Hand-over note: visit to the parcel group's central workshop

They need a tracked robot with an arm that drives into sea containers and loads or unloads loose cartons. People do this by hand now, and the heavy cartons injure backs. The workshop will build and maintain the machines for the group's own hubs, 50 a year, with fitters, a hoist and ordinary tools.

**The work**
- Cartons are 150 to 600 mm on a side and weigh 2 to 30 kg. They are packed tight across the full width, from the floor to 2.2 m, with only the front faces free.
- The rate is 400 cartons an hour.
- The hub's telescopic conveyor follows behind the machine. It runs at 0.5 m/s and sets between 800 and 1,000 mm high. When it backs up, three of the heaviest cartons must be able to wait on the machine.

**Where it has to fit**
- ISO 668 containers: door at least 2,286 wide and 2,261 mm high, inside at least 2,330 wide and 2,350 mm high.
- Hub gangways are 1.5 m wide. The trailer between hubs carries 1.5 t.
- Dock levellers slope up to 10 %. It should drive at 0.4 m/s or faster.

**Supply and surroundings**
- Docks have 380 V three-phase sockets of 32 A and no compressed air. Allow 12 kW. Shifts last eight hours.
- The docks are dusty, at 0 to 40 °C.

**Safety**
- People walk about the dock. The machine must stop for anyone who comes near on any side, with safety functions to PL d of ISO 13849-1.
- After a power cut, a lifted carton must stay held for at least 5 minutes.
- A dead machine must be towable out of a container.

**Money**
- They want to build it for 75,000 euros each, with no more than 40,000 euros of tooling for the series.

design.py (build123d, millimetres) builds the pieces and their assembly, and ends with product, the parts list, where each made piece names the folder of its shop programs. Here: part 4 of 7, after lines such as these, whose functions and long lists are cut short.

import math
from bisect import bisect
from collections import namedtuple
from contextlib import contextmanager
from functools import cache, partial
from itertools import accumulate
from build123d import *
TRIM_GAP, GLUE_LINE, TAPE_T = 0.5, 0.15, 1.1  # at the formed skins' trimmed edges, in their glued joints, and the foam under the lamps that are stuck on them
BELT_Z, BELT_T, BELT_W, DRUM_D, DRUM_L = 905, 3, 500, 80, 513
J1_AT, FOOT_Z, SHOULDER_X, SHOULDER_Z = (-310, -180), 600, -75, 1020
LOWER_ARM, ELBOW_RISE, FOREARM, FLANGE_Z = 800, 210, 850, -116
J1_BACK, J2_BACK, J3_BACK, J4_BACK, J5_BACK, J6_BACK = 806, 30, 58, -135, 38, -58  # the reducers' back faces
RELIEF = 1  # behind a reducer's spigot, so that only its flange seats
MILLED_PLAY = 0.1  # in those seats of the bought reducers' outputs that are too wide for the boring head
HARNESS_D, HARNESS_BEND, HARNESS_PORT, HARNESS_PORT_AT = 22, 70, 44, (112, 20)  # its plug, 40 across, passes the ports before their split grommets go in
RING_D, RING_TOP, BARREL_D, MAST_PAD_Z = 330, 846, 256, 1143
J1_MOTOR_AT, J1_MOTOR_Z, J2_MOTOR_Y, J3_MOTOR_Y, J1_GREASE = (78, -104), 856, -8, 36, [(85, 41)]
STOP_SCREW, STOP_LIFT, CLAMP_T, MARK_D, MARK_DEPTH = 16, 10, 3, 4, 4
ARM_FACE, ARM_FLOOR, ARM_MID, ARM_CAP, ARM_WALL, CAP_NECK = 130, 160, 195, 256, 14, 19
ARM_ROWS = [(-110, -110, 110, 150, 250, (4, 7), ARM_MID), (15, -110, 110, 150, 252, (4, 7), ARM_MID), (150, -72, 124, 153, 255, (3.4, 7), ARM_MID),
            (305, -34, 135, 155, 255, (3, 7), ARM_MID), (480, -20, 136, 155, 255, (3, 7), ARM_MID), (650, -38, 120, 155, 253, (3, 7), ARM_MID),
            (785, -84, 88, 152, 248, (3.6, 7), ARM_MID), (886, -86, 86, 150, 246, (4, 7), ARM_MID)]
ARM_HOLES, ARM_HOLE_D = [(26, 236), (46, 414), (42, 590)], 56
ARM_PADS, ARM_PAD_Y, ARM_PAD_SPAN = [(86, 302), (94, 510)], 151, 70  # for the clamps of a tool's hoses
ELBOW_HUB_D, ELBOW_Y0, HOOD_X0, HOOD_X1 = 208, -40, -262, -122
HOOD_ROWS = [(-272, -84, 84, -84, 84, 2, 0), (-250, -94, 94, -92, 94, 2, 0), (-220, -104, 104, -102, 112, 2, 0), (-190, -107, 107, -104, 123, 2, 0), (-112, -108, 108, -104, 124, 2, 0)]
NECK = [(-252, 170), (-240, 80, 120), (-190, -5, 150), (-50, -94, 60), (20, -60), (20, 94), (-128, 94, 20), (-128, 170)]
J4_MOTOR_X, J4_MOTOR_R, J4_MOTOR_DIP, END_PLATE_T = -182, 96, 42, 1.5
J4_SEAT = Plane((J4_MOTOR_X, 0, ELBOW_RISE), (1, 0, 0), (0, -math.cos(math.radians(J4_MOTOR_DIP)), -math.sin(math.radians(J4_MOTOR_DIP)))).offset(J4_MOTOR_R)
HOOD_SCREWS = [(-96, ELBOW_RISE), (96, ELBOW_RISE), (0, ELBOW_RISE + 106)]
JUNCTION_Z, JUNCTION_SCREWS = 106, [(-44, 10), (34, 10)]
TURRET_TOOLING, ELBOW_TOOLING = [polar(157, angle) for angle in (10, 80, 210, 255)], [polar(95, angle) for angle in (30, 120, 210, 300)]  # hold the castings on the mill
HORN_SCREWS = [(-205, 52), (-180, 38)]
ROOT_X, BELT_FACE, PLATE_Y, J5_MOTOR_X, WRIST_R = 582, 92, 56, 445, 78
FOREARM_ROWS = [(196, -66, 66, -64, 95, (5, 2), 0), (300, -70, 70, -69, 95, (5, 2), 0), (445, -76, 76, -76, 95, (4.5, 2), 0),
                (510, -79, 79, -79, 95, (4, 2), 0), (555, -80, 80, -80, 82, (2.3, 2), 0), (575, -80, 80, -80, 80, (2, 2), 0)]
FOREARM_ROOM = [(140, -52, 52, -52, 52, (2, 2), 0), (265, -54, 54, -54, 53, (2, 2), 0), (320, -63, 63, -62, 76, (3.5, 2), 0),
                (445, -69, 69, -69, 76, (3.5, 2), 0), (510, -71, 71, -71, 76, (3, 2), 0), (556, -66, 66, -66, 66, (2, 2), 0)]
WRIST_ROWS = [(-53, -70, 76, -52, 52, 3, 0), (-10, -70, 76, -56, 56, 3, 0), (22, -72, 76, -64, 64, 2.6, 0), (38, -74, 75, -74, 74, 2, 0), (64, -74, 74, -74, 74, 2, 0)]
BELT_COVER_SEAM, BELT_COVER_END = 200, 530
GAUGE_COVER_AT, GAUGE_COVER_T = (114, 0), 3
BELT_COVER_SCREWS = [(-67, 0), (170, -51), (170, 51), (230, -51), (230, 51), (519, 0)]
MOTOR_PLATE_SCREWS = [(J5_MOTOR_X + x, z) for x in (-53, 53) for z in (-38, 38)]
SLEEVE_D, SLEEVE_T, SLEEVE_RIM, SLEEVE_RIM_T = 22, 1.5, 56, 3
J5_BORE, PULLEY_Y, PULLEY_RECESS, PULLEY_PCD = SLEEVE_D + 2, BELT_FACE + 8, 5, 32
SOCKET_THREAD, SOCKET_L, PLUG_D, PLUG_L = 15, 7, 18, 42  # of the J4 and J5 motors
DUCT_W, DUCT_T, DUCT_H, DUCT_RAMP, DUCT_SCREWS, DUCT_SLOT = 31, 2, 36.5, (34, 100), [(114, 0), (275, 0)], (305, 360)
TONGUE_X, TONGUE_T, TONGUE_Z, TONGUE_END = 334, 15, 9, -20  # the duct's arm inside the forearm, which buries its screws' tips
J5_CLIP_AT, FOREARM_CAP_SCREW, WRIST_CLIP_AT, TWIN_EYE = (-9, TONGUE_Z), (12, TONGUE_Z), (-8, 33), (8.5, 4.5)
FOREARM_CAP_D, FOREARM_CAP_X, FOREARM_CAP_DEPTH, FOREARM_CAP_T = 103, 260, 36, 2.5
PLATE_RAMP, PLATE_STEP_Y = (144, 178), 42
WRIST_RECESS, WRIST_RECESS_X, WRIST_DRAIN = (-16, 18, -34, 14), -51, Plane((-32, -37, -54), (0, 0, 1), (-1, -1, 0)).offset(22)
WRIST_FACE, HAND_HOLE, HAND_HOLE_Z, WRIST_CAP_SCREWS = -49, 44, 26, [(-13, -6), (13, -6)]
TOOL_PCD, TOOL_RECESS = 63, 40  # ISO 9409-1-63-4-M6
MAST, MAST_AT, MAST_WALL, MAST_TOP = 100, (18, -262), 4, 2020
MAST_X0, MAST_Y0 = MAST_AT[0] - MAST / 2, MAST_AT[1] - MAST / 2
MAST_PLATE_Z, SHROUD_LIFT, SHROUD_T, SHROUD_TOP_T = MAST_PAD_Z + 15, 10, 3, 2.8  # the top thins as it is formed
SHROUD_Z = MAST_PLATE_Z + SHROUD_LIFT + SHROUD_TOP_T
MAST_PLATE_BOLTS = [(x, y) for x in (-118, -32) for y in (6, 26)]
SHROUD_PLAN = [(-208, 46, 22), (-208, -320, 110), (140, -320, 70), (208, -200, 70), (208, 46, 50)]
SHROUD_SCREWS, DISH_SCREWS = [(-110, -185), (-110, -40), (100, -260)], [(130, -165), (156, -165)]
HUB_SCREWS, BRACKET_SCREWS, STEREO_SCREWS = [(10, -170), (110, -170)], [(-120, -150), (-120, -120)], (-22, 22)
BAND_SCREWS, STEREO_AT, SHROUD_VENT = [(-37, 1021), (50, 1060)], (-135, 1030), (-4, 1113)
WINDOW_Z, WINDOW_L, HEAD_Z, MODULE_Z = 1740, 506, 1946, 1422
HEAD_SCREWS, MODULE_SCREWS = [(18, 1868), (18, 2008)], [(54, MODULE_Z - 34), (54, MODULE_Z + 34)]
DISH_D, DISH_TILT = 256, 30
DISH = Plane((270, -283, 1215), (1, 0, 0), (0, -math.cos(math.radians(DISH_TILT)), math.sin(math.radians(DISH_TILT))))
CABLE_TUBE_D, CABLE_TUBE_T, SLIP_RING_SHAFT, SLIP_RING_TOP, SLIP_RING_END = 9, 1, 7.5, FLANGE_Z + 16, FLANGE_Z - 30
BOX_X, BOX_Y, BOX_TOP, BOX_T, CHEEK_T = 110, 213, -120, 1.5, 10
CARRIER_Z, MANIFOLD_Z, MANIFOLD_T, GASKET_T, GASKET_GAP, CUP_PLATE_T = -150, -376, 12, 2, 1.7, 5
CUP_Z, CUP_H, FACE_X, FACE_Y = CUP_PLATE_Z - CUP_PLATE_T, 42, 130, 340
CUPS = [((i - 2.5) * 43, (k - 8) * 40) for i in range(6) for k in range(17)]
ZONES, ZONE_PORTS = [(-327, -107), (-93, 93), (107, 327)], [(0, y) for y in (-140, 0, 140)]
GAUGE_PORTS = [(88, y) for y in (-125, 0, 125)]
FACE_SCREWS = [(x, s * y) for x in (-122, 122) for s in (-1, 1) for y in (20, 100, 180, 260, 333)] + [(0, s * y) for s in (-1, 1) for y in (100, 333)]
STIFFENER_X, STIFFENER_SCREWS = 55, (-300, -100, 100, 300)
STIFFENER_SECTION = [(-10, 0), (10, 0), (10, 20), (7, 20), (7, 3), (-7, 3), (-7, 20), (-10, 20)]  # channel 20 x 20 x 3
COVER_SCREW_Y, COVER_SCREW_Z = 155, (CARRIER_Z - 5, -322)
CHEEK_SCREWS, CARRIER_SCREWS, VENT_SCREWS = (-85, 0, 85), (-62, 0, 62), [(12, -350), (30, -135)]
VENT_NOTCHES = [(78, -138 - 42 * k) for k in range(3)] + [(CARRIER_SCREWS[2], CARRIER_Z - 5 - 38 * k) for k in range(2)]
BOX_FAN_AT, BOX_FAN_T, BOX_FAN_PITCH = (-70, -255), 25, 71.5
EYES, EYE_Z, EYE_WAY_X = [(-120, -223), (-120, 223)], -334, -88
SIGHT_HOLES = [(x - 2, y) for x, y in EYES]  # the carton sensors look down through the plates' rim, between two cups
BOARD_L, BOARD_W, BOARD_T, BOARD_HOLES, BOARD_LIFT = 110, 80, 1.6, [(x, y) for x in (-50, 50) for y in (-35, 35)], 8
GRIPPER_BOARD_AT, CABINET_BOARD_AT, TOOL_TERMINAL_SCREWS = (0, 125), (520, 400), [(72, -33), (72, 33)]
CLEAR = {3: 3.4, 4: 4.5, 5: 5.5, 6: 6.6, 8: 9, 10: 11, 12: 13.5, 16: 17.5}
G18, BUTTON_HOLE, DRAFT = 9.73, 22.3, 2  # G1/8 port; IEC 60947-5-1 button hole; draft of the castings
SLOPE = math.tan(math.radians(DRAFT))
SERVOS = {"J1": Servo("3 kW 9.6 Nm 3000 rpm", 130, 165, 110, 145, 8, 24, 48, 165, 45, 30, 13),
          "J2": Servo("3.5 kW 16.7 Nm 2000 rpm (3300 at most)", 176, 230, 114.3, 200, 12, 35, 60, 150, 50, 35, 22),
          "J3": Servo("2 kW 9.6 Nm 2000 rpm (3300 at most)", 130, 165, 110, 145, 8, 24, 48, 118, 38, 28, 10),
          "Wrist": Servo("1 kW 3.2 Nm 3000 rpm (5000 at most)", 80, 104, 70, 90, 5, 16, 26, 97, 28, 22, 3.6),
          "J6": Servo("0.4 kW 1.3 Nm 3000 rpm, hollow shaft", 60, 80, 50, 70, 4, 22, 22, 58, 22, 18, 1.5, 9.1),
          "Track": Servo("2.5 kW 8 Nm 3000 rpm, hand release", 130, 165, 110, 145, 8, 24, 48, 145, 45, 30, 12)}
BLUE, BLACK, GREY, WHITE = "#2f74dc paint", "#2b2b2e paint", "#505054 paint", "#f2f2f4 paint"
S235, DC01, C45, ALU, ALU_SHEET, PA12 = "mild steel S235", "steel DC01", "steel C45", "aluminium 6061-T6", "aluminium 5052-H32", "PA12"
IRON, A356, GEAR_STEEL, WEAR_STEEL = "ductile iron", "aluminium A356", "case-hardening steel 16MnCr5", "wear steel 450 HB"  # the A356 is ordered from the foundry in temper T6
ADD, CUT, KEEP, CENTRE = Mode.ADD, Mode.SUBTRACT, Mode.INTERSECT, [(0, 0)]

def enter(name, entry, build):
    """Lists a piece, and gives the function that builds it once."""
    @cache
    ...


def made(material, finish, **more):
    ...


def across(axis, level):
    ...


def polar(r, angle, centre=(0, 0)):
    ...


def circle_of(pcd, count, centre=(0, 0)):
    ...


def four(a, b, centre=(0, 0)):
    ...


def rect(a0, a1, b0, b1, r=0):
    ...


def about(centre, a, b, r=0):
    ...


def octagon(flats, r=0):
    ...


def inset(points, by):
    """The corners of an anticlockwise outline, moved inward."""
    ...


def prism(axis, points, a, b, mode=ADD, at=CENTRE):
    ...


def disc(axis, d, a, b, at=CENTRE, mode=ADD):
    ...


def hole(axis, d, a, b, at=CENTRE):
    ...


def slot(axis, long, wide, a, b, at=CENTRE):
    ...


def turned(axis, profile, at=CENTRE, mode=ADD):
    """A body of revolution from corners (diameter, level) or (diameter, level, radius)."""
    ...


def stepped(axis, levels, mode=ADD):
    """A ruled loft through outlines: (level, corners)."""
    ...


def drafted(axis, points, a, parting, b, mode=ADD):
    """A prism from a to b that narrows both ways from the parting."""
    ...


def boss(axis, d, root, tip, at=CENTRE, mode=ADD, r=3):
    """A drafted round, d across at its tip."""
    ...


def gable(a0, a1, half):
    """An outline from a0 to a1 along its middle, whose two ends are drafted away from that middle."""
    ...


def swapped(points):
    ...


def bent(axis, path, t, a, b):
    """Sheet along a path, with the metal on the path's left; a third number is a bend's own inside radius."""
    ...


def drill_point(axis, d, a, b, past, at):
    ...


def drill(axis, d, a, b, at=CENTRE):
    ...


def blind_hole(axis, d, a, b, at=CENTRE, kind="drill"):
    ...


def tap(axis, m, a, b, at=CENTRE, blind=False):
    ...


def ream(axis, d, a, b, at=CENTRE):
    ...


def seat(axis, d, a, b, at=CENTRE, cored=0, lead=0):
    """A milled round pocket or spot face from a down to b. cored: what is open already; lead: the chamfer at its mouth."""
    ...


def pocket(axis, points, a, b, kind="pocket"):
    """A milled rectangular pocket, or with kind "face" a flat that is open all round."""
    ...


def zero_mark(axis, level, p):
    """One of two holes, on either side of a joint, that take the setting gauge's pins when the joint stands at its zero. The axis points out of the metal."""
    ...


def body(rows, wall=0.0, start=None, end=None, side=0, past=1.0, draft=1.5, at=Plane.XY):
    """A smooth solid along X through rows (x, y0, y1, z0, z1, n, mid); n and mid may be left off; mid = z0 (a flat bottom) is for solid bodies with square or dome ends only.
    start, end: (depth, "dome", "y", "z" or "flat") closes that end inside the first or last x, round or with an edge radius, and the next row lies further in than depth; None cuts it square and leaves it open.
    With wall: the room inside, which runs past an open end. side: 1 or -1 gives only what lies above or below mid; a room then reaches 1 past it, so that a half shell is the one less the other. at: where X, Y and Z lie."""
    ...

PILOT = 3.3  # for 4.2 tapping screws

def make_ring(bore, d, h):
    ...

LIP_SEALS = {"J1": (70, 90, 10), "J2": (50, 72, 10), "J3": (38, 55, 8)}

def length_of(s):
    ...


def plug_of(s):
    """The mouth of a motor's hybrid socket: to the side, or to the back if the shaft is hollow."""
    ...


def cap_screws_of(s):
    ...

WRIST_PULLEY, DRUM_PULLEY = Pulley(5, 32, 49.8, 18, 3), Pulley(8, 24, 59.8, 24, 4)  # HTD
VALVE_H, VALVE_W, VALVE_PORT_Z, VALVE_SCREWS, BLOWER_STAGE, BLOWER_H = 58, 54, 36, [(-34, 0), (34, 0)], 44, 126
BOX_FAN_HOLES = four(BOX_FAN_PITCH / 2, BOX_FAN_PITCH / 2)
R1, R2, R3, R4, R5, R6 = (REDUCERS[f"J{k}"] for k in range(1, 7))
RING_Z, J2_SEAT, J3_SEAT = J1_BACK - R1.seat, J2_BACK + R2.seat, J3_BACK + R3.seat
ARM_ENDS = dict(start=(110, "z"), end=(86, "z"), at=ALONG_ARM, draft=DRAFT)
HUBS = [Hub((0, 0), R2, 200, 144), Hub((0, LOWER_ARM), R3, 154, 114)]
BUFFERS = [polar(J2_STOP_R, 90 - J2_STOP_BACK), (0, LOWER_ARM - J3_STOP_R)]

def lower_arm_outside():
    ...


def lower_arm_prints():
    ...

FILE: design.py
@cache
def lower_arm_core():
    with BuildPart() as part:
        add(body(ARM_ROWS, ARM_WALL, **ARM_ENDS))
        for hub in HUBS:
            disc("y", hub.d + 40, ARM_FACE, ARM_FLOOR + 4, [hub.at], CUT)
            boss("y", hub.opening + 26, ARM_CAP, ARM_CAP - 20, [hub.at], CUT)
        boss("y", 30, ARM_FACE, ARM_FACE + 44, BUFFERS, CUT)
        add(lower_arm_prints())
    return part.part


@made(A356, BLUE)
def make_lower_arm():
    with BuildPart() as part:
        add(lower_arm_outside())
        add(lower_arm_core(), mode=CUT)
        for hub in HUBS:
            r = hub.reducer
            seat("y", hub.d + 6, ARM_FACE - 6, ARM_FACE, [hub.at])
            seat("y", r.out + MILLED_PLAY, ARM_FACE, ARM_FACE + 4, [hub.at], lead=1)
            drill("y", CLEAR[r.out_screw], ARM_FACE + 4, ARM_FLOOR, circle_of(r.out_pcd, 8, hub.at))
            seat("y", hub.opening + 34, ARM_CAP + 4, ARM_CAP, [hub.at], cored=hub.opening - 16)
            seat("y", hub.opening, ARM_CAP, ARM_CAP - 34, [hub.at], cored=hub.opening - 16)
            seat("y", hub.opening - 2, ARM_FLOOR + 7.5, ARM_FLOOR, [hub.at])
            seat("y", 48, ARM_FACE + 4, ARM_FACE + 5.5, [hub.at])
            tap("y", G18, ARM_FACE + 5.5, ARM_FLOOR, [hub.at])
            tap("y", 4, ARM_CAP, ARM_CAP - 10, circle_of(hub.opening + 14, 4, hub.at), blind=True)
        seat("y", 50, ARM_FACE - 3, ARM_FACE, BUFFERS)
        tap("y", STOP_SCREW, ARM_FACE, ARM_FACE + 29, BUFFERS, blind=True)
        seat("y", ARM_HOLE_D, ARM_FACE + 22, ARM_FACE + 36, ARM_HOLES, cored=40)
        drill("y", 6.6, ARM_CAP, ARM_CAP - 24, ARM_HOLES)  # hold the casting on the fixture
        tap("y", 6, ARM_PAD_Y, ARM_PAD_Y + 12, [(x, z + s * ARM_PAD_SPAN / 2) for x, z in ARM_PADS for s in (-1, 1)], blind=True)
        zero_mark("-x", -HUBS[0].d / 2, (ARM_FACE + 10, 0))
        zero_mark("+x", HUBS[1].d / 2, (ARM_FACE + 10, LOWER_ARM))
    return part.part


def clamp_ring(hub):
    """Spreads the load of the output screws on the aluminium."""
    with BuildPart() as part:
        add(make_ring(56, hub.opening - 3.5, CLAMP_T))
        hole("z", CLEAR[hub.reducer.out_screw], 0, CLAMP_T, circle_of(hub.reducer.out_pcd, 8))
    return part.part


@made(WEAR_STEEL, "steel")
def make_shoulder_clamp_ring():
    return clamp_ring(HUBS[0])


@made(WEAR_STEEL, "steel")
def make_elbow_clamp_ring():
    return clamp_ring(HUBS[1])


def hub_cap(hub):
    d = hub.opening + 28
    with BuildPart() as part:
        turned("z", [(0, 3), (d - 60, 3), (d - 36, 0), (d - 36, -3), (hub.opening - 1.6, -3), (hub.opening - 0.6, -2), (hub.opening - 0.6, 0), (d, 0), (d, 4, 1.5), (d - 34, 4), (d - 58, 7), (0, 7)])
        hole("z", 4.5, 0, 4, circle_of(hub.opening + 14, 4))
    return part.part


@made(PA12, BLUE)
def make_shoulder_cap():
    return hub_cap(HUBS[0])


@made(PA12, BLUE)
def make_elbow_cap():
    with BuildPart() as part:
        add(hub_cap(HUBS[1]))
        turned("z", [(0, 7), (HARNESS_PORT + 24, 7), (HARNESS_PORT + 10, CAP_NECK), (0, CAP_NECK)])
        turned("z", [(0, 3), (HARNESS_PORT + 14, 3), (HARNESS_PORT, 10), (HARNESS_PORT, CAP_NECK), (0, CAP_NECK)], mode=CUT)
    return part.part


J4_AT = (0, ELBOW_RISE)
NECK_Y1, TUNNEL_Y = 84, (-26, 68)


@cache
def elbow_outside():
    with BuildPart() as part:
        add(body(HOOD_ROWS, draft=0, at=Plane.XY.offset(ELBOW_RISE)))
        prism("z", gable(HOOD_X0 - 6, HOOD_X1 + 6, 120), 0, 400, KEEP)
        drafted("y", NECK, ELBOW_Y0 + 2, 0, NECK_Y1)
        drafted("y", rect(-56, 46, 60, JUNCTION_Z + 4, 5), -30, 0, 50)
        for tip in (ELBOW_Y0, J3_SEAT + 4):
            boss("y", ELBOW_HUB_D + 4 - 2 * SLOPE * abs(tip), 0, tip)
    return part.part


@cache
def elbow_cores():
    with BuildPart() as bore:
        turned("x", [(0, HOOD_X0 - 60), (R4.spigot - 10, HOOD_X0 - 40), (R4.spigot - 10, HOOD_X1 + 30), (0, HOOD_X1 + 50)], [J4_AT])
    with BuildPart() as room:
        turned("y", [(0, ELBOW_Y0 - 35), (170, ELBOW_Y0 - 35), (176, 0), (173, J3_MOTOR_Y - 4, 2), (0, J3_MOTOR_Y - 4)])
    with BuildPart() as neck:
        drafted("y", [(-280, 70, 8), (-180, -60, 8), (-122, -26, 12), (-104, 50, 12), (-136, 92, 12), (-250, 100, 8)], TUNNEL_Y[0], 0, TUNNEL_Y[1])
    return bore.part, room.part, neck.part


@made(A356, BLUE)
def make_elbow_housing():
    m3, m4 = SERVOS["J3"], SERVOS["Wrist"]
    with BuildPart() as part:
        add(elbow_outside())
        add(list(elbow_cores()), mode=CUT)
        seat("y", ELBOW_HUB_D + 4, J3_SEAT + 8, J3_SEAT)
        seat("y", R3.spigot, J3_SEAT, J3_BACK - RELIEF, lead=1)
        tap("y", R3.screw, J3_SEAT, J3_SEAT - 18, circle_of(R3.pcd, R3.count), blind=True)
        drill("y", 4.5, NECK_Y1, TUNNEL_Y[1], HORN_SCREWS)
        drill("y", 6.6, J3_SEAT + 4, 26, ELBOW_TOOLING)
        drill("y", 6.6, ELBOW_Y0, 28, ELBOW_TOOLING)
        blind_hole("x", 13, HOOD_X1 + 6, HOOD_X1 - 70, HOOD_TOOLING)
        drill("x", 6.6, HOOD_X0 - 6, HOOD_X1 - 70, HOOD_TOOLING)
        seat("y", 168, J3_MOTOR_Y - 5, J3_MOTOR_Y)
        seat("y", m3.pilot, J3_MOTOR_Y, J3_MOTOR_Y + 5, lead=0.5)
        seat("y", LIP_SEALS["J3"][1], J3_MOTOR_Y + 5, J3_BACK - 6, lead=0.5)
        seat("y", 46, J3_BACK - 6, J3_BACK)
        tap("y", m3.screw, J3_MOTOR_Y, J3_MOTOR_Y + 14, circle_of(m3.pcd, 4), blind=True)
        seat("x", 184, HOOD_X0 - 6, HOOD_X0, [J4_AT], cored=120)
        pocket("x", rect(-122, 122, ELBOW_RISE - 89, ELBOW_RISE + 132, 11), HOOD_X1 + 6, HOOD_X1)
        seat("x", R4.flange + 2, HOOD_X1, J4_BACK - R4.thick, [J4_AT], cored=120)
        seat("x", R4.spigot, J4_BACK - R4.thick, -200, [J4_AT], cored=120, lead=1)
        seat("x", R4.spigot + 1, HOOD_X0, -200, [J4_AT], cored=120)
        tap("x", R4.screw, J4_BACK - R4.thick, J4_BACK - R4.thick - 12, J4_BOLTS, blind=True)
        tap("x", 4, HOOD_X1, HOOD_X1 - 10, HOOD_SCREWS, blind=True)
        pocket(J4_SEAT, rect(-43, 80, -43, 43, 11), 20, 0)
        seat(J4_SEAT, m4.pilot, 0, -4, lead=0.5)
        seat(J4_SEAT, R4.sleeve + 4, -4, -32)
        tap(J4_SEAT, m4.screw, 0, -10, circle_of(m4.pcd, 4), blind=True)
        pocket("z", rect(-62, 56, -40, 60, 11), JUNCTION_Z + 4, JUNCTION_Z)
        tap("z", 5, JUNCTION_Z, JUNCTION_Z - 10, JUNCTION_SCREWS, blind=True)
        zero_mark("+x", ELBOW_HUB_D / 2 - 1, (J3_SEAT - 10, 0))
        zero_mark("+z", ELBOW_RISE + 92, (HOOD_X0 + 8, 0))
    return part.part


HOOD_TOOLING = [polar(78, J4_MOTOR_DIP + 45 + 90 * k, J4_AT) for k in range(4)]  # hold the casting while the J4 seat is bored
J4_BOLTS = [polar(R4.pcd / 2, J4_MOTOR_DIP + (k + 0.5) * 360 / R4.count, J4_AT) for k in range(R4.count)]


@made(PA12, BLUE)
def make_hood_cover():
    with BuildPart() as part:
        with BuildSketch(across("x", 0)):
            with Locations((0, 15)):
                Ellipse(106, 103)
        extrude(amount=4)
        turned("x", [(0, 4), (168, 4), (110, 16), (0, 16)])
        turned("x", [(0, 0), (166, 0), (108, 13), (44, 13), (44, 16), (0, 16)], mode=CUT)
        hole("x", 4.5, 0, 4, [(y, z - ELBOW_RISE) for y, z in HOOD_SCREWS])
    return part.part


@made(PA12, BLUE)
def make_j4_motor_cover():
    """z runs out along the motor, from its seat."""
    end = length_of(SERVOS["Wrist"])

    def ring(x, y, cut, back):
        return [(p[0] + back, p[1], 8) for p in [(x, cut - y), (x, y - cut), (x - cut, y), (cut - x, y), (-x, y - cut), (-x, cut - y), (cut - x, -y), (x - cut, -y)]]

    rings = [(-16, ring(60, 70, 16, 0)), (30, ring(64, 66, 18, 8)), (end - 20, ring(55, 46, 16, 9)), (end + 3, ring(46, 30, 10, 8))]
    with BuildPart() as part:
        stepped("z", rings)
        stepped("z", [(min(z - 1, end), inset(points, 3)) for z, points in rings], CUT)
        disc("x", 232, -80, 80, [polar(10, -J4_MOTOR_DIP, (0, -J4_MOTOR_R))], CUT)
        prism(Plane((0, 0, -J4_MOTOR_R)).rotated((180 - J4_MOTOR_DIP, 0, 0)), about((0, 0), 400, 400), ELBOW_Y0 - 1, 0, CUT)
        hole("z", 4.5, end, end + 3, cap_screws_of(SERVOS["Wrist"]))
        hole("x", PLUG_D + 2, 30, 70, [(0, -plug_of(SERVOS["Wrist"]).Z)])  # for the motor's plug
    return part.part


@made(ALU_SHEET, GREY)
def make_j4_end_plate():
    with BuildPart() as part:
        prism("z", about((8, 0), 72, 44, 6), 0, END_PLATE_T)
        hole("z", 4.5, 0, END_PLATE_T, cap_screws_of(SERVOS["Wrist"]))
    return part.part


@made(PA12, BLUE)
def make_j3_motor_cap():
    s = SERVOS["J3"]
    end = J3_MOTOR_Y - length_of(s)
    rings = [(end + s.encoder + 14, octagon(136, 8)), (end + s.encoder - 3, octagon(136, 8)), (end + s.encoder - 8, octagon(122, 8)), (end - 3, octagon(112, 8))]
    with BuildPart() as part:
        stepped("y", rings)
        prism("x", [(end + 30, -66), (end + 62, -100, 40), (ELBOW_Y0 - 1, -100), (ELBOW_Y0 - 1, -92), (end + 65, -92, 32), (end + 41, -66)], -22, 22)  # guard bow
        prism("x", rect(end + 32, end + 68, -14, 14, 3), -64.5, -78)  # lug for a hose tie
        hole("x", 12, -68, -78, [(end + 52, 0)])
        stepped("y", [(end + s.encoder + 14, octagon(129, 6)), (end + s.encoder - 1, octagon(129, 6)), (end + s.encoder - 6, octagon(116, 6)), (end, octagon(107, 6))], CUT)
        prism("x", rect(end + 1, end + s.encoder + 15, -14, 14), 40, 80, CUT)  # for the socket
        hole("y", 4.5, end, end - 3, cap_screws_of(s))
    return part.part


@made(PA12, "#1c1c1e paint")
def make_cable_horn():
    """Guide for the two 12 mm hoses of a tool that is fed from outside; this gripper has its own blowers, and leaves it empty."""
    horn = Plane((-165, 0, 30), (0, 1, 0), (-math.cos(math.radians(29)), 0, math.sin(math.radians(29))))
    with BuildPart() as part:
        prism(horn, [(22, -17, 2), (TUNNEL_Y[1], -17, 8), (TUNNEL_Y[1], 17, 8), (22, 17, 2)], 0, 112)
        prism(horn, rect(14, TUNNEL_Y[1], -22, 30, 8), 112, 140)
        hole(horn, 13, 0, 140, [(24, -7.5), (24, 7.5)])
        hole("y", PILOT, TUNNEL_Y[1], TUNNEL_Y[1] - 18, HORN_SCREWS)
    return part.part


GAUGE_COVER, GAUGE_COVER_SCREWS = about(GAUGE_COVER_AT, 48, 78, 6), [(GAUGE_COVER_AT[0] + s * 15, 0) for s in (-1, 1)]
GAUGE_HOLES = [(GAUGE_COVER_AT[0], s * WRIST_PULLEY.d / 2) for s in (-1, 1)]  # they also hold the casting on the fixture
ALONG_FOREARM = Plane((0, 0, 0), (1, 0, 0), (0, 1, 0))
SIDE_PLATE = [(-WRIST_R, -WRIST_R, WRIST_R - 1), (24, -WRIST_R, 70), (80, -60, 90), (BELT_COVER_END, -60, 34), (BELT_COVER_END, 60, 34), (80, 60, 90), (24, WRIST_R, 70), (-WRIST_R, WRIST_R, WRIST_R - 1)]


@cache
def forearm_outside():
    def mouth(by):
        return [(-100, -100), (296 + by, -100), (200 + by, 14, 20), (200 + by, PLATE_STEP_Y + by, 8),
                (PLATE_RAMP[1], PLATE_STEP_Y + by, 12), (PLATE_RAMP[0], PLATE_Y + by, 8), (-100, PLATE_Y + by)]

    with BuildPart() as part:
        prism("y", SIDE_PLATE, 40, BELT_FACE + 8)
        prism("x", gable(0, BELT_FACE + 5, 90), -100, 600, KEEP)
        add(body(FOREARM_ROWS, draft=0, at=ALONG_FOREARM))
        turned("x", [(0, 556), (156, 556), (170, 563, 3), (170, ROOT_X + 8), (0, ROOT_X + 8)])
        prism("y", gable(-100, ROOT_X + 5, 90), -100, 100, KEEP)
        stepped("z", [(-100, mouth(100 * SLOPE)), (0, mouth(0)), (100, mouth(100 * SLOPE))], CUT)
    return part.part


@cache
def forearm_core():
    with BuildPart() as part:
        add(body(FOREARM_ROOM, start=(25, "dome"), draft=0, at=ALONG_FOREARM))
        turned("x", [(0, 540), (52, 540), (52, ROOT_X + 45), (0, ROOT_X + 55)])
        blend = [(100, PLATE_STEP_Y - 12), (PLATE_RAMP[1] - 10, PLATE_STEP_Y - 12), (236, PLATE_STEP_Y + 22), (100, 100)]  # from the side plate's step into the scoop
        stepped("z", [(z, inset(blend, -SLOPE * abs(z))) for z in (-100, 0, 100)], CUT)
    return part.part


@made(A356, BLUE)
def make_forearm():
    out_face = J5_BACK + R5.length
    with BuildPart() as part:
        add(forearm_outside())
        add(forearm_core(), mode=CUT)
        pocket("y", rect(-WRIST_R - 4, BELT_COVER_END + 20, -WRIST_R - 4, WRIST_R + 4, 11), BELT_FACE + 5, BELT_FACE)
        pocket("y", about((J5_MOTOR_X, 0), 88, 84, 11), BELT_FACE, BELT_FACE - 26)
        pocket("y", rect(*DUCT_SLOT, -DUCT_W / 2 - 0.5, DUCT_W / 2 + 0.5, 11), BELT_FACE, BELT_FACE - 26)
        tap("y", 6, BELT_FACE, BELT_FACE - 12, MOTOR_PLATE_SCREWS, blind=True)
        tap("y", 4, BELT_FACE, BELT_FACE - 10, BELT_COVER_SCREWS + DUCT_SCREWS, blind=True)
        seat("y", 2 * WRIST_R + 4, PLATE_Y - 1, out_face - 2)
        seat("y", R5.out, out_face - 2, out_face, lead=0.5)
        seat("y", R5.sleeve + 8, out_face, BELT_FACE)
        pocket("y", inset(GAUGE_COVER, -1), PLATE_Y - 1, PLATE_Y + GAUGE_COVER_T)
        tap("y", 4, PLATE_Y + GAUGE_COVER_T, PLATE_Y + 12, GAUGE_COVER_SCREWS, blind=True)
        drill("y", 6.6, BELT_FACE, PLATE_Y, GAUGE_HOLES)
        drill("y", CLEAR[R5.out_screw], BELT_FACE, PLATE_Y, circle_of(R5.out_pcd, 8))
        seat("x", 176, ROOT_X + 5, ROOT_X, cored=44)
        seat("x", R4.out + MILLED_PLAY, ROOT_X, ROOT_X - 4, cored=44, lead=0.5)
        tap("x", R4.out_screw, ROOT_X - 4, FOREARM_ROOM[-1][0], J4_OUT_BOLTS)
        zero_mark("+z", 85, (ROOT_X - 9, 0))
        zero_mark("+z", WRIST_R, (0, BELT_FACE - 7))
    return part.part


J4_OUT_BOLTS = circle_of(R4.out_pcd, 8)


@made(ALU_SHEET, BLACK)
def make_gauge_cover():
    """Shuts the holes through which the J5 belt's tension is gauged."""
    with BuildPart() as part:
        prism("y", GAUGE_COVER, PLATE_Y, PLATE_Y + GAUGE_COVER_T)
        hole("y", 4.5, PLATE_Y, PLATE_Y + GAUGE_COVER_T, GAUGE_COVER_SCREWS)
    return part.part


def belt_cover(x0, x1):
    crown = [(0, 0), (16, 3), (30, 12), (40, 27)]
    with BuildPart() as part:
        stepped("y", [(BELT_FACE + h, inset(SIDE_PLATE, by)) for h, by in crown])
        with BuildPart(mode=CUT):
            stepped("y", [(BELT_FACE + h * 37 / 40, inset(SIDE_PLATE, by + 2.5)) for h, by in crown])
            disc("y", 15, BELT_FACE, BELT_FACE + 40, BELT_COVER_SCREWS, CUT)
        hole("y", 4.5, BELT_FACE, BELT_FACE + 8, BELT_COVER_SCREWS)
        hole("y", 9, BELT_FACE + 8, BELT_FACE + 40, BELT_COVER_SCREWS)
        prism("y", rect(x0, x1, -100, 100), 0, 200, KEEP)
    return part.part


@made(PA12, BLUE)
def make_wrist_cover():
    return belt_cover(-100, BELT_COVER_SEAM - 0.3)


@made(PA12, BLUE)
def make_forearm_cover():
    return belt_cover(BELT_COVER_SEAM + 0.3, 600)


DUCT_NOSE_Y = PULLEY_Y + WRIST_PULLEY.width + 1.5


@made(PA12, "white plastic")
def make_cable_duct():
    """Walls the J6 and tool cables off from the belt, and carries them over its pulley; the belt covers are its lid. Its tongue reaches into the forearm, and bears the J5 cable's clip and the cap."""
    half, end, top = DUCT_W / 2, TONGUE_X + TONGUE_T, BELT_FACE + DUCT_H

    def channel(wall, x1):
        prism("y", [(wall - half, wall - half, half - wall), (x1, wall - half), (x1, half - wall), (wall - half, half - wall, half - wall)], BELT_FACE, top)
        prism("z", [(-DUCT_W, DUCT_NOSE_Y + wall), (DUCT_RAMP[0], DUCT_NOSE_Y + wall, 30), (DUCT_RAMP[1], BELT_FACE + wall, 20), (x1, BELT_FACE + wall), (x1, top), (-DUCT_W, top)], -DUCT_W, DUCT_W, KEEP)

    with BuildPart() as part:
        channel(0, end)
        with BuildPart(mode=CUT):
            channel(DUCT_T, TONGUE_X)
        prism("y", rect(DUCT_SLOT[0] + DUCT_T, TONGUE_X, DUCT_T - half, half - DUCT_T), BELT_FACE, top, CUT)
        hole("y", SLEEVE_D + 3, BELT_FACE, top)
        edge = 2 * TONGUE_Z - half
        prism("x", [(BELT_FACE, -half), (BELT_FACE, half), (TONGUE_END, half, 4), (TONGUE_END, edge, 4), (30, edge), (BELT_FACE - 22, -half)], TONGUE_X, end)
        hole("x", PILOT, TONGUE_X, end, [J5_CLIP_AT, FOREARM_CAP_SCREW])
        hole("y", CLEAR[4], BELT_FACE, top, DUCT_SCREWS)
    return part.part


@made(PA12, BLUE)
def make_forearm_cap():
    """The dished back of the forearm's scoop. It shuts the hand hole at the plug of the J5 motor."""
    d, t, back = FOREARM_CAP_D, FOREARM_CAP_T, FOREARM_CAP_X + FOREARM_CAP_DEPTH
    with BuildPart() as part:
        turned("x", [(0, back), (d, back, 28), (d, FOREARM_CAP_X), (d - 2 * t, FOREARM_CAP_X), (d - 2 * t, back - t, 28 - t), (0, back - t)])
        disc("x", 15, back - t / 2, TONGUE_X, [FOREARM_CAP_SCREW])
        hole("x", 10, FOREARM_CAP_X, TONGUE_X - 3, [FOREARM_CAP_SCREW])
        hole("x", CLEAR[4], TONGUE_X - 3, TONGUE_X, [FOREARM_CAP_SCREW])
    return part.part


@made(ALU, "aluminium")
def make_j5_motor_plate():
    s = SERVOS["Wrist"]
    with BuildPart() as part:
        prism("y", about((0, 0), 128, 96, 12), 0, 6)
        hole("y", s.pilot + 0.3, 0, 6)
        slot("y", 9.6, 6.6, 0, 6, [(x - J5_MOTOR_X, z) for x, z in MOTOR_PLATE_SCREWS])
        tap("y", s.screw, 0, 6, circle_of(s.pcd, 4))
    return part.part


J5_SEAT, J6_SEAT = J5_BACK + R5.seat, J6_BACK - R6.seat


@cache
def wrist_outside():
    with BuildPart() as part:
        add(body(WRIST_ROWS, start=(34, "flat"), draft=DRAFT, at=Plane.YZ))
        prism("z", swapped(gable(-52, J5_SEAT + 4.5, 90)), -100, 100, KEEP)
        with BuildPart():
            drafted("x", rect(-56, 50, J6_SEAT - 5, -42, 5), -54, 0, 54)
            prism("z", about((0, -3), 108, 112, 22), -100, 0, KEEP)
        stepped("x", [(WRIST_RECESS_X - out, inset(rect(*WRIST_RECESS, 8), -out / 4)) for out in (0, 20)], CUT)
    return part.part


@cache
def wrist_core():
    with BuildPart() as part:
        turned("z", [(0, J6_SEAT - 55), (76, J6_SEAT - 45), (76, -54), (85, -49), (85, 69, 26), (0, 69)])
        turned("y", [(0, 30), (32, 30), (32, J5_SEAT + 35), (0, J5_SEAT + 40)])
    return part.part


@made(A356, BLUE)
def make_wrist_body():
    with BuildPart() as part:
        add(wrist_outside())
        add(wrist_core(), mode=CUT)
        seat("y", 154, J5_SEAT + 4.5, J5_SEAT, cored=26)
        seat("y", R5.spigot, J5_SEAT, J5_BACK - RELIEF, cored=26, lead=0.5)
        tap("y", R5.screw, J5_SEAT, J5_SEAT - 11, circle_of(R5.pcd, R5.count), blind=True)
        pocket("z", about((0, 0), 114, 114), J6_SEAT - 5, J6_SEAT, "face")
        seat("z", R6.spigot, J6_SEAT, -48, cored=70, lead=0.5)
        tap("z", R6.screw, J6_SEAT, J6_SEAT + 13, circle_of(R6.pcd, R6.count), blind=True)
        blind_hole(WRIST_DRAIN, 18, 0, -2)
        tap(WRIST_DRAIN, G18, 0, -30)
        pocket("y", rect(-56, 56, -30, 76, 11), WRIST_FACE - 4, WRIST_FACE)
        seat("y", HAND_HOLE, WRIST_FACE, -33, [(0, HAND_HOLE_Z)])
        tap("y", 4, WRIST_FACE, -39, WRIST_CAP_SCREWS)
        zero_mark("+z", 74, (0, J5_SEAT - 8))
        zero_mark("-x", -54, (0, J6_SEAT + 8))
    return part.part

@made(PA12, BLUE)
def make_wrist_cap():
    """Shuts the hand hole at the plugs of the J6 motor and the slip ring."""
    with BuildPart() as part:
        prism("y", [(-26, -16, 8), (26, -16, 8), (26, HAND_HOLE_Z + 26, 26), (-26, HAND_HOLE_Z + 26, 26)], WRIST_FACE, WRIST_FACE - 4)
        turned("y", [(HAND_HOLE - 6, WRIST_FACE), (HAND_HOLE - 0.4, WRIST_FACE), (HAND_HOLE - 0.4, WRIST_FACE + 3), (HAND_HOLE - 2, WRIST_FACE + 4), (HAND_HOLE - 6, WRIST_FACE + 4)], [(0, HAND_HOLE_Z)])
        hole("y", 4.5, WRIST_FACE, WRIST_FACE - 4, WRIST_CAP_SCREWS)
    return part.part


@made(PA12, "white plastic")
def make_j5_sleeve():
    """Stands still in the hollow input shaft of J5, and keeps the cables off it and off the pulley."""
    bore, end = SLEEVE_D - 2 * SLEEVE_T, BELT_FACE + 10 + WRIST_PULLEY.width - J5_BACK
    with BuildPart() as part:
        turned("z", [(bore, 0, 4), (SLEEVE_RIM - 0.3, 0), (SLEEVE_RIM - 0.3, SLEEVE_RIM_T), (SLEEVE_D, SLEEVE_RIM_T, 1), (SLEEVE_D, end), (bore, end, 1)])
    return part.part


@made("stainless steel 304", "stainless steel")
def make_cable_tube():
    """Keeps the tool cable off the turning shaft of J6, and holds the slip ring's shaft still."""
    with BuildPart() as part:
        turned("z", rect(CABLE_TUBE_D - 2 * CABLE_TUBE_T, CABLE_TUBE_D, SLIP_RING_TOP - 10, J6_BACK + length_of(SERVOS["J6"])))
        ream("z", SLIP_RING_SHAFT, SLIP_RING_TOP - 10, SLIP_RING_TOP + 3)
        drill_point("z", SLIP_RING_SHAFT, SLIP_RING_TOP, SLIP_RING_TOP + 3, 1, CENTRE)
    return part.part


@made(C45, BLUE)
def make_tool_flange():
    """ISO 9409-1-63-4-M6; z = 0 is the tool face."""
    t = J6_BACK - R6.length - FLANGE_Z
    with BuildPart() as part:
        turned("z", [(TOOL_RECESS + 1, 0), (89, 0), (90, 0.5), (90, t + 2.5), (89, t + 3), (R6.out + 1, t + 3), (R6.out, t + 2.5), (R6.out, t), (20, t), (20, 6), (TOOL_RECESS, 6), (TOOL_RECESS, 0.5)])
        seat("z", 10, 0, 6, circle_of(R6.out_pcd, 8))
        drill("z", CLEAR[R6.out_screw], 6, t, circle_of(R6.out_pcd, 8))
        tap("z", 6, 0, t, circle_of(TOOL_PCD, 4))
        ream("z", 6, 0, t, [(TOOL_PCD / 2, 0)])
        zero_mark("-x", -45, (0, t / 2))
    return part.part


# ================================================================ Mast and shroud
MAST_BOLTS, MAST_Z = four(32, 32, MAST_AT), MAST_PLATE_Z + 10
DEPTH_SCREWS = [(MAST_AT[1], WINDOW_Z + s * (WINDOW_L / 2 + 10)) for s in (-1, 1)]
GUSSET_SCREW, CAP_SCREW = [(MAST_AT[0], 1225)], [(MAST_AT[1], MAST_TOP - 10)]
MAST_PORTS = [(MAST_AT[0], HEAD_Z), (MAST_AT[0] + 6, MODULE_Z), (MAST_AT[0], MODULE_Z - 28)]
DISH_CABLE = (180, DISH_SCREWS[0][1])


@made(S235, BLACK)
def make_mast_plate():
    under, top = MAST_PAD_Z, MAST_PLATE_Z
    with BuildPart() as part:
        prism("z", [(-135, 38, 6), (-135, -200, 30), (-40, MAST_Y0, 10), (80, MAST_Y0, 10), (168, -225, 10), (168, -150, 10), (-15, -30, 30), (-15, 38, 6)], under, top)
        hole("z", 44, under, top, [MAST_AT])
        drill("z", CLEAR[8], top, under, MAST_PLATE_BOLTS + MAST_BOLTS)
        tap("z", 5, top, under, SHROUD_SCREWS + DISH_SCREWS + HUB_SCREWS + BRACKET_SCREWS)
    return part.part


@made(ALU, GREY)
def make_mast_foot():
    with BuildPart() as part:
        prism("z", about(MAST_AT, MAST, MAST, 2 * MAST_WALL), MAST_PLATE_Z, MAST_Z)
        hole("z", 44, MAST_PLATE_Z, MAST_Z, [MAST_AT])
        tap("z", 8, MAST_PLATE_Z, MAST_Z, MAST_BOLTS)
    return part.part


@made("aluminium 6063-T6", GREY)
def make_mast():
    with BuildPart() as part:
        prism("z", about(MAST_AT, MAST, MAST, 2 * MAST_WALL), MAST_Z, MAST_TOP)
        prism("z", about(MAST_AT, MAST - 2 * MAST_WALL, MAST - 2 * MAST_WALL, MAST_WALL), MAST_Z, MAST_TOP, CUT)
        pocket("x", about((MAST_AT[1], WINDOW_Z), 36, WINDOW_L, 11), MAST_X0, MAST_X0 + MAST_WALL + 1)
        drill("x", 4.5, MAST_X0, MAST_X0 + MAST_WALL, DEPTH_SCREWS)
        drill("x", 4.5, MAST_X0 + MAST, MAST_X0 + MAST - MAST_WALL, CAP_SCREW)
        tap("y", 4, MAST_Y0, MAST_Y0 + MAST_WALL, HEAD_SCREWS + MODULE_SCREWS)
        drill("y", 20, MAST_Y0, MAST_Y0 + MAST_WALL, MAST_PORTS)
        tap("y", 4, MAST_Y0 + MAST, MAST_Y0 + MAST - MAST_WALL, GUSSET_SCREW)
    return part.part


@made(PA12, GREY)
def make_mast_cap():
    inside = MAST - 2 * MAST_WALL - 0.6
    with BuildPart() as part:
        prism("z", about(MAST_AT, MAST, MAST, 2 * MAST_WALL), MAST_TOP, MAST_TOP + 32)
        prism("x", [(MAST_Y0, MAST_TOP), (MAST_Y0 + MAST, MAST_TOP), (MAST_Y0 + MAST, MAST_TOP + 32, 28), (MAST_Y0, MAST_TOP + 32, 4)], -100, 100, KEEP)
        prism("z", about(MAST_AT, inside - 24, inside - 10, 4), MAST_TOP, MAST_TOP + 20, CUT)
        prism("z", about((MAST_X0 + MAST - MAST_WALL - 6, MAST_AT[1]), 12, inside - 8, 1), MAST_TOP - 18, MAST_TOP)
        hole("x", PILOT, MAST_X0 + MAST, MAST_AT[0], CAP_SCREW)
    return part.part


@made(PA12, GREY)
def make_mast_gusset():
    y = MAST_Y0 + MAST
    with BuildPart() as part:
        prism("x", [(y, SHROUD_Z + 0.5), (y + 104, SHROUD_Z + 0.5), (y + 104, SHROUD_Z + 3), (y + 2, 1272), (y, 1272)], MAST_X0 + 1, MAST_X0 + MAST - 1)
        prism("x", [(y + 4, SHROUD_Z), (y + 101, SHROUD_Z), (y + 4, 1264)], MAST_X0 + 4, MAST_X0 + MAST - 4, CUT)
        hole("y", 4.5, y, y + 4, GUSSET_SCREW)
        hole("y", 10, y + 4, y + 104, GUSSET_SCREW)
    return part.part


CAMERA_Y = MAST_Y0 - 53


def screw_wells(spots):
    """Sunk seats for the screws that hold a housing on the mast's side."""
    hole("y", 4.5, MAST_Y0, MAST_Y0 - 4, spots)
    hole("y", 9, MAST_Y0 - 4, CAMERA_Y, spots)


@made(PA12, "#3a3a3e paint")
def make_camera_head():
    rings = [(MAST_Y0, about((MAST_AT[0], HEAD_Z - 5), 88, 178, 8)), (MAST_Y0 - 18, about((MAST_AT[0], HEAD_Z - 5), 88, 178, 8)), (CAMERA_Y, about((MAST_AT[0], HEAD_Z), 80, 120, 8))]
    with BuildPart() as part:
        stepped("y", rings)
        with BuildPart(mode=CUT):
            stepped("y", [(max(y, CAMERA_Y + 3), inset(points, 4)) for y, points in rings])
            prism("y", about((0, 0), 15, 34, 7), MAST_Y0, CAMERA_Y, CUT, [(x, z + math.copysign(9, z - HEAD_Z)) for x, z in HEAD_SCREWS])
        screw_wells(HEAD_SCREWS)
        hole("y", BUTTON_HOLE + 0.2, CAMERA_Y, CAMERA_Y + 3, [(MAST_AT[0], HEAD_Z)])
    return part.part


LIGHT_FACE = Plane((-47, CAMERA_Y + 25, MODULE_Z), (1, -1, 0), (-1, -1, 0))


@made(PA12, "#454548 paint")
def make_camera_module():
    plan = [(-72, CAMERA_Y + 50, 5), (-22, CAMERA_Y, 5), (68, CAMERA_Y, 6), (68, -225), (-40, -225, 3)]
    with BuildPart() as part:
        prism("z", plan, MODULE_Z - 48, MODULE_Z + 48)
        with BuildPart(mode=CUT):
            prism("z", inset(plan, 3), MODULE_Z - 45, MODULE_Z + 45)
            prism("y", about((4, 0), 24, 24), MAST_Y0, CAMERA_Y, CUT, MODULE_SCREWS)
        prism("z", rect(MAST_X0 - 0.3, 100, MAST_Y0, -200), 0, MAST_TOP, CUT)
        screw_wells(MODULE_SCREWS)
        hole("y", BUTTON_HOLE + 0.2, CAMERA_Y, CAMERA_Y + 3, [(MAST_AT[0] + 6, MODULE_Z)])
        hole(LIGHT_FACE, BUTTON_HOLE + 0.2, 1, -4)
    return part.part


SHROUD_X, SHROUD_Y, SHROUD_LOW, BAND_T = *SHROUD_PLAN[1][:2], 930, 1
SKIRT_SCREWS = [("x", SHROUD_X, [(-44, SHROUD_LOW + 9)]), ("y", SHROUD_Y, [(-70, SHROUD_LOW + 9)])]
SHROUD_R, STEREO_X = 16, SHROUD_X + 35
SHROUD_SEAM = SHROUD_Z - SHROUD_R + 1.5
enter("Shroud spacer", {"bought": f"spacer sleeve 5.3 x 12 x {SHROUD_LIFT}", "grams": 2.5, "finish": "aluminium"}, partial(make_ring, 5.3, 12, SHROUD_LIFT))


def shroud_crown(wall):
    with BuildPart() as part:
        prism("z", inset(SHROUD_PLAN, wall), SHROUD_LOW, SHROUD_Z - wall)
        fillet(part.edges().group_by(Axis.Z)[-1], SHROUD_R - wall)
        split(bisect_by=Plane.XY.offset(SHROUD_SEAM))
    return part.part


@made("ABS", "#3e3e44 plastic")
def make_shroud():
    """The vacuum-formed top, which is cemented to the wall."""
    with BuildPart() as part:
        add(shroud_crown(0))
        add(shroud_crown(SHROUD_TOP_T), mode=CUT)
        pocket("z", rect(-78, 92, SHROUD_Y - 10, MAST_Y0 + 14, 7), SHROUD_SEAM, SHROUD_Z)
        for opening in (about(MAST_AT, MAST + 1, MAST + 1, 7), about((SHOULDER_X, 10), 56, 8, 4)):
            pocket("z", opening, SHROUD_Z - 5, SHROUD_Z)
        drill("z", 15, SHROUD_Z, SHROUD_Z - 6, MAST_PLATE_BOLTS)  # the mast lifts off as one
        drill("z", 5.8, SHROUD_Z, SHROUD_Z - 6, SHROUD_SCREWS + DISH_SCREWS)
        drill("z", 12, SHROUD_Z, SHROUD_Z - 6, [DISH_CABLE])
    return part.part


@made("ABS", "#3e3e44 plastic")
def make_shroud_wall():
    """Cut flat and bent hot over a form. It is open toward the shoulder."""
    (y, z), back, r = STEREO_AT, SHROUD_PLAN[0][1], SHROUD_PLAN[1][2]
    window_end = Plane((SHROUD_X + r, SHROUD_Y + r, z), (0, 1, 0), (-1, 0, 0)).rotated((0, 0, 5))
    with BuildPart() as part:
        bent("z", [(-165, back), *((*p[:2], p[2] - SHROUD_T) for p in SHROUD_PLAN), (66, back)], SHROUD_T, SHROUD_LOW, SHROUD_SEAM - GLUE_LINE)
        prism("y", [(-70, MAST_PAD_Z - 2), (84, MAST_PAD_Z - 2), (92, SHROUD_SEAM), (-78, SHROUD_SEAM)], SHROUD_Y, MAST_Y0, CUT)
        prism("y", [(-36, SHROUD_LOW), (300, SHROUD_LOW), (300, 982), (80, 982, 40)], -400, 100, CUT)
        prism("x", [(-18, SHROUD_LOW), (60, SHROUD_LOW), (60, 1125), (14, 1125), (6, 1075), (-14, 1010)], SHROUD_X - 1, -100, CUT)
        prism("x", [(SHROUD_Y + r, z - 14.5), (y + 95, z - 14.5, 14.5), (y + 95, z + 14.5, 14.5), (SHROUD_Y + r, z + 14.5)], SHROUD_X, STEREO_X, CUT)
        prism(window_end, [(-11, -14.5, 12), (20, -14.5), (20, 14.5), (-11, 14.5, 12)], r - 10, r, CUT)
        hole("y", 4.5, SHROUD_Y, MAST_Y0, BAND_SCREWS)
        hole("y", 16, SHROUD_Y, MAST_Y0, [SHROUD_VENT])
        for axis, level, spots in SKIRT_SCREWS:
            hole(axis, 4.5, level, level + SHROUD_T, spots)
    return part.part


@made(PA12, "#3e3e44 paint")
def make_shroud_skirt():
    def plan(x, y, r):
        return [(x, 100), (x, y, r), (100, y), (100, 100)]

    collar = inset(plan(*SHROUD_PLAN[1]), SHROUD_T + 0.4)
    rings = [(840, plan(-172, -215, 110), 0), (BELT_Z + 4, plan(-190, -228, 150), 4), (SHROUD_LOW - 14, collar, 4), (SHROUD_LOW + 16, collar, 0)]  # swings past the conveyor
    with BuildPart() as part:
        stepped("z", [ring[:2] for ring in rings])
        stepped("z", [(z + rise, inset(points, 6)) for z, points, rise in rings], CUT)
        prism("z", rect(-300, -44, -400, -20), 800, 1000, KEEP)
        for axis, level, spots in SKIRT_SCREWS:
            disc(axis, 12, level + 8, level + 18, spots)
            hole(axis, PILOT, level, level + 18, spots)
    return part.part


@made(ALU_SHEET, WHITE)
def make_shroud_band():
    (y, z), r, low = STEREO_AT, SHROUD_PLAN[1][2], SHROUD_LOW + 4
    bend, reach = Plane((SHROUD_X + r, SHROUD_Y + r, 0), (1, -1, 0), (-1, -1, 0)), r / math.sqrt(2)
    with BuildPart() as part:
        bent("z", [(110, SHROUD_Y), SHROUD_PLAN[1], (SHROUD_X, 40)], BAND_T, low, 1140)
        prism("x", [(-400, low), (-62, low), (-28, z - 17), (y - 104, z - 17, 16), (y - 104, z + 17, 16), (-12, z + 17), (26, 1110), (-180, 1120), (-400, 1120)], -300, 300, KEEP)
        prism("y", [(-300, low), (30, low), (76, 1007), (104, 1120), (50, 1120), (24, 1103, 10), (-94, 1094), (-125, 1120), (-300, 1120)], -400, 100, KEEP)
        prism(bend, [(8 - reach, low), (300, low), (300, 978), (reach - 8, 978)], -100, 200, CUT)
        hole("y", 4.8, SHROUD_Y - BAND_T, SHROUD_Y, BAND_SCREWS)
    return part.part


@made(ALU_SHEET, "aluminium")
def make_stereo_bracket():
    y, z = STEREO_AT
    with BuildPart() as part:
        bent("y", [(-106, MAST_PAD_Z), (STEREO_X, MAST_PAD_Z), (STEREO_X, z - 12)], 3, y - 32, y + 32)
        hole("z", 5.5, MAST_PAD_Z, MAST_PAD_Z - 3, BRACKET_SCREWS)
        hole("x", 4.5, STEREO_X, STEREO_X + 3, [(y + v, z) for v in STEREO_SCREWS])
    return part.part


DISH_DEPTH, DISH_T, DISH_BOLTS = 112, 1.5, [polar(45, 90 + 120 * k) for k in range(3)]
DISH_MANDREL = [(0, DISH_T - DISH_DEPTH), (54, DISH_T - DISH_DEPTH, 5), (DISH_D / 2 - 12, -2, 5), (DISH_D / 2, -2), (DISH_D / 2, 50), (0, 50)]


@made("aluminium 1050-H14", "#303034 paint")
def make_dish():
    outside = inset(DISH_MANDREL, -DISH_T)
    with BuildPart() as part:
        turned("z", [(2 * p[0], *p[1:]) for p in [(0, -DISH_DEPTH), *outside[1:3], (DISH_D / 2, outside[3][1]), *DISH_MANDREL[3::-1]]])
        hole("z", 20, -DISH_DEPTH, 0)
        drill("z", 4.5, DISH_T - DISH_DEPTH, -DISH_DEPTH, DISH_BOLTS)
    return part.part


@made(PA12, "#303034 paint")
def make_dish_bracket():
    with BuildPart() as part:
        turned(DISH, [(0, -DISH_DEPTH - 32), (70, -DISH_DEPTH - 32), (108, -DISH_DEPTH - 14), (108, -DISH_DEPTH), (0, -DISH_DEPTH)])
        prism("z", rect(116, 250, DISH_CABLE[1] - 20, DISH_CABLE[1] + 20, 10), SHROUD_Z, SHROUD_Z + 28)
        turned(DISH, [(0, -DISH_DEPTH), (112, -DISH_DEPTH), (DISH_D, -2), (0, -2)], mode=CUT)
        hole(DISH, 66, -DISH_DEPTH - 28, -DISH_DEPTH)
        prism("z", rect(DISH_CABLE[0] - 8, 262, DISH_CABLE[1] - 5, DISH_CABLE[1] + 5, 4), SHROUD_Z, SHROUD_Z + 11, CUT)  # cable way
        hole(DISH, PILOT, -DISH_DEPTH, -DISH_DEPTH - 16, DISH_BOLTS)
        hole("z", 5.8, SHROUD_Z, SHROUD_Z + 28, DISH_SCREWS)
        hole("z", 10, SHROUD_Z + 10, SHROUD_Z + 28, DISH_SCREWS)
    return part.part


@made("ABS", "#a8a6a8 plastic")
def make_dish_face():
    with BuildPart() as part:
        disc("z", DISH_D, -2, 0)
    return part.part


# ================================================================ Gripper
FACE_PLAN = about((0, 0), 2 * FACE_X, 2 * FACE_Y, 4)
CHEEK_Y, COVER_POST_X = BOX_Y - CHEEK_T / 2, BOX_X - 8
BOX_FEET = [(x, s * CHEEK_Y) for x in CHEEK_SCREWS for s in (-1, 1)] + four(COVER_POST_X, COVER_SCREW_Y)
BOX_LID_SCREWS = four(40, CHEEK_Y)


@made(ALU, GREY)
def make_manifold():
    under = -MANIFOLD_T
    with BuildPart() as part:
        prism("z", FACE_PLAN, under, 0)
        for y0, y1 in ZONES:
            pocket("z", rect(-115, 115, y0, y1, 11), under, under + 6)
        drill("z", 24, under + 6, 0, ZONE_PORTS)
        drill("z", 5.5, under + 6, 0, BOX_FEET)
        drill("z", 5.5, under, 0, SIGHT_HOLES)
        tap("z", G18, under + 6, 0, GAUGE_PORTS)
        tap("z", 5, under, 0, FACE_SCREWS + [(s * STIFFENER_X, y) for s in (-1, 1) for y in STIFFENER_SCREWS] + [(x, y) for x, _ in VALVE_SCREWS for _, y in ZONE_PORTS])
        tap("z", 4, under + 6, 0, [(x + 18, y) for x, y in EYES])
    return part.part


@made("rubber NBR", "black rubber")
def make_manifold_gasket():
    with BuildPart() as part:
        prism("z", FACE_PLAN, 0, GASKET_T)
        for y0, y1 in ZONES:
            prism("z", rect(-115, 115, y0, y1, 11), 0, GASKET_T, CUT)
        hole("z", 5.5, 0, GASKET_T, FACE_SCREWS + SIGHT_HOLES)
    return part.part


@made(ALU, GREY)
def make_cup_plate():
    with BuildPart() as part:
        prism("z", FACE_PLAN, -CUP_PLATE_T, 0)
        tap("z", G18, -CUP_PLATE_T, 0, CUPS)
        drill("z", 5.5, -CUP_PLATE_T, 0, FACE_SCREWS + SIGHT_HOLES)
    return part.part


@made(ALU, "aluminium")
def make_stiffener():
    with BuildPart() as part:
        prism("y", STIFFENER_SECTION, 6 - FACE_Y, FACE_Y - 6)
        drill("z", 5.5, 3, 0, [(0, y) for y in STIFFENER_SCREWS])
    return part.part


@made(ALU, "#3e3c40 paint")
def make_gripper_cheek():
    half = CHEEK_T / 2
    with BuildPart() as part:
        prism("y", rect(2 - BOX_X, BOX_X - 2, MANIFOLD_Z, BOX_TOP), -half, half)
        prism("y", about((0, MANIFOLD_Z), 22, 42, 1), -half, half, CUT, [(-STIFFENER_X, 0), (STIFFENER_X, 0)])
        prism("y", rect(20, 66, -342, -200, 8), -half, half, CUT)
        hole("y", 10, -half, half, [(EYE_WAY_X, EYE_Z)])  # cable way
        tap("z", 5, MANIFOLD_Z, MANIFOLD_Z + 12, [(x, 0) for x in CHEEK_SCREWS], blind=True)
        tap("z", 4, BOX_TOP, BOX_TOP - 10, [(x, 0) for x, _ in BOX_LID_SCREWS[::2]], blind=True)
        drill("y", 5.5, -half, half, [(x, CARRIER_Z - 5) for x in CARRIER_SCREWS])
        tap("y", 4, -half, half, VENT_SCREWS + RETURN_SCREWS)
    return part.part


RETURN_SCREWS = [(x, z) for x in (-95, 95) for z in (-135, -350)]


@made(ALU, "aluminium")
def make_gripper_carrier():
    inner = BOX_Y - CHEEK_T
    with BuildPart() as part:
        prism("z", about((0, 0), 2 * BOX_X, 2 * inner), -10, 0)
        prism("z", about((0, -125), 150, 100, 20), -10, 0, CUT)
        prism("z", about((0, 110), 26, 130, 10), -10, 0, CUT, [(-80, 0), (80, 0)])
        hole("z", 20, -10, 0)
        drill("z", 6.6, 0, -10, circle_of(TOOL_PCD + 9, 4))
        tap("z", 3, 0, -10, four(*BOARD_HOLES[0], GRIPPER_BOARD_AT))
        tap("z", 5, 0, -10, TOOL_TERMINAL_SCREWS)
        for s in (-1, 1):
            tap("y", 5, s * inner, s * (inner - 12), [(x, -5) for x in CARRIER_SCREWS], blind=True)
            tap("x", 4, s * BOX_X, s * (BOX_X - 10), [(-COVER_SCREW_Y, -5), (COVER_SCREW_Y, -5)], blind=True)
    return part.part


@made(ALU, "aluminium")
def make_cover_post():
    with BuildPart() as part:
        prism("z", about((0, 0), 16, 16), 0, 64)
        tap("z", 5, 0, 12, blind=True)
        tap("x", 4, -8, 8, [(0, COVER_SCREW_Z[1] - MANIFOLD_Z)])
    return part.part


BOX_FACE = (-BOX_X - BOX_T, -BOX_X)


def box_cover():
    """The gripper's side at -x, with its two returns."""
    x, y = BOX_FACE[0], BOX_Y + BOX_T
    bent("z", [(x + 30, y), (x, y), (x, -y), (x + 30, -y)], BOX_T, MANIFOLD_Z + 1, BOX_TOP)
    hole("x", 4.8, *BOX_FACE, [(s * COVER_SCREW_Y, z) for s in (-1, 1) for z in COVER_SCREW_Z])
    hole("y", 4.8, -y, y, RETURN_SCREWS[:2])


@made(ALU_SHEET, "#6a686c paint")
def make_gripper_cover():
    rows = [(-165, 5), (-232, 4), (-288, 4), (-342, 5)]
    with BuildPart() as part:
        box_cover()
        slot("x", 9, 34, *BOX_FACE, [(56 * (k - (count - 1) / 2), z) for z, count in rows for k in range(count)])
        hole("x", 38, *BOX_FACE, [(56, -252)])
        slot("y", 24, 8, -FACE_Y, FACE_Y, [(-80, EYE_Z)])  # cable way
    return part.part


@made(ALU_SHEET, "#6a686c paint")
def make_fan_cover():
    """The gripper's rear side. The fan's air crosses the blowers and leaves by the slots in the front and the ends."""
    y, z = -BOX_FAN_AT[0], BOX_FAN_AT[1]
    with BuildPart() as part:
        box_cover()
        for row in range(-32, 33, 8):
            slot("x", 2 * round(math.sqrt(38 ** 2 - row ** 2)), 5, *BOX_FACE, [(y, z + row)])
        hole("x", 4.8, *BOX_FACE, four(*BOX_FAN_HOLES[0], (y, z)))
    return part.part


@made(ALU_SHEET, "#6a686c paint")
def make_gripper_lid():
    with BuildPart() as part:
        prism("z", about((0, 0), 2 * (BOX_X + BOX_T), 2 * (BOX_Y + BOX_T), 3), 0, BOX_T)
        hole("z", 92, 0, BOX_T)
        hole("z", 4.8, 0, BOX_T, BOX_LID_SCREWS)
    return part.part


@made(ALU_SHEET, "#6a686c paint")
def make_vent_panel():
    half = BOX_T / 2
    with BuildPart() as part:
        prism("y", rect(6, 80, -355, BOX_TOP - 0.5, 2), -half, half)
        hole("y", 11, -half, half, VENT_NOTCHES)
        slot("y", 16, 4, -half, half, [(x, -212 - 9 * k) for x in (33, 53) for k in range(11)])
        hole("y", 26, -half, half, [(43, -326)])
        hole("y", 4.8, -half, half, VENT_SCREWS)
    return part.part
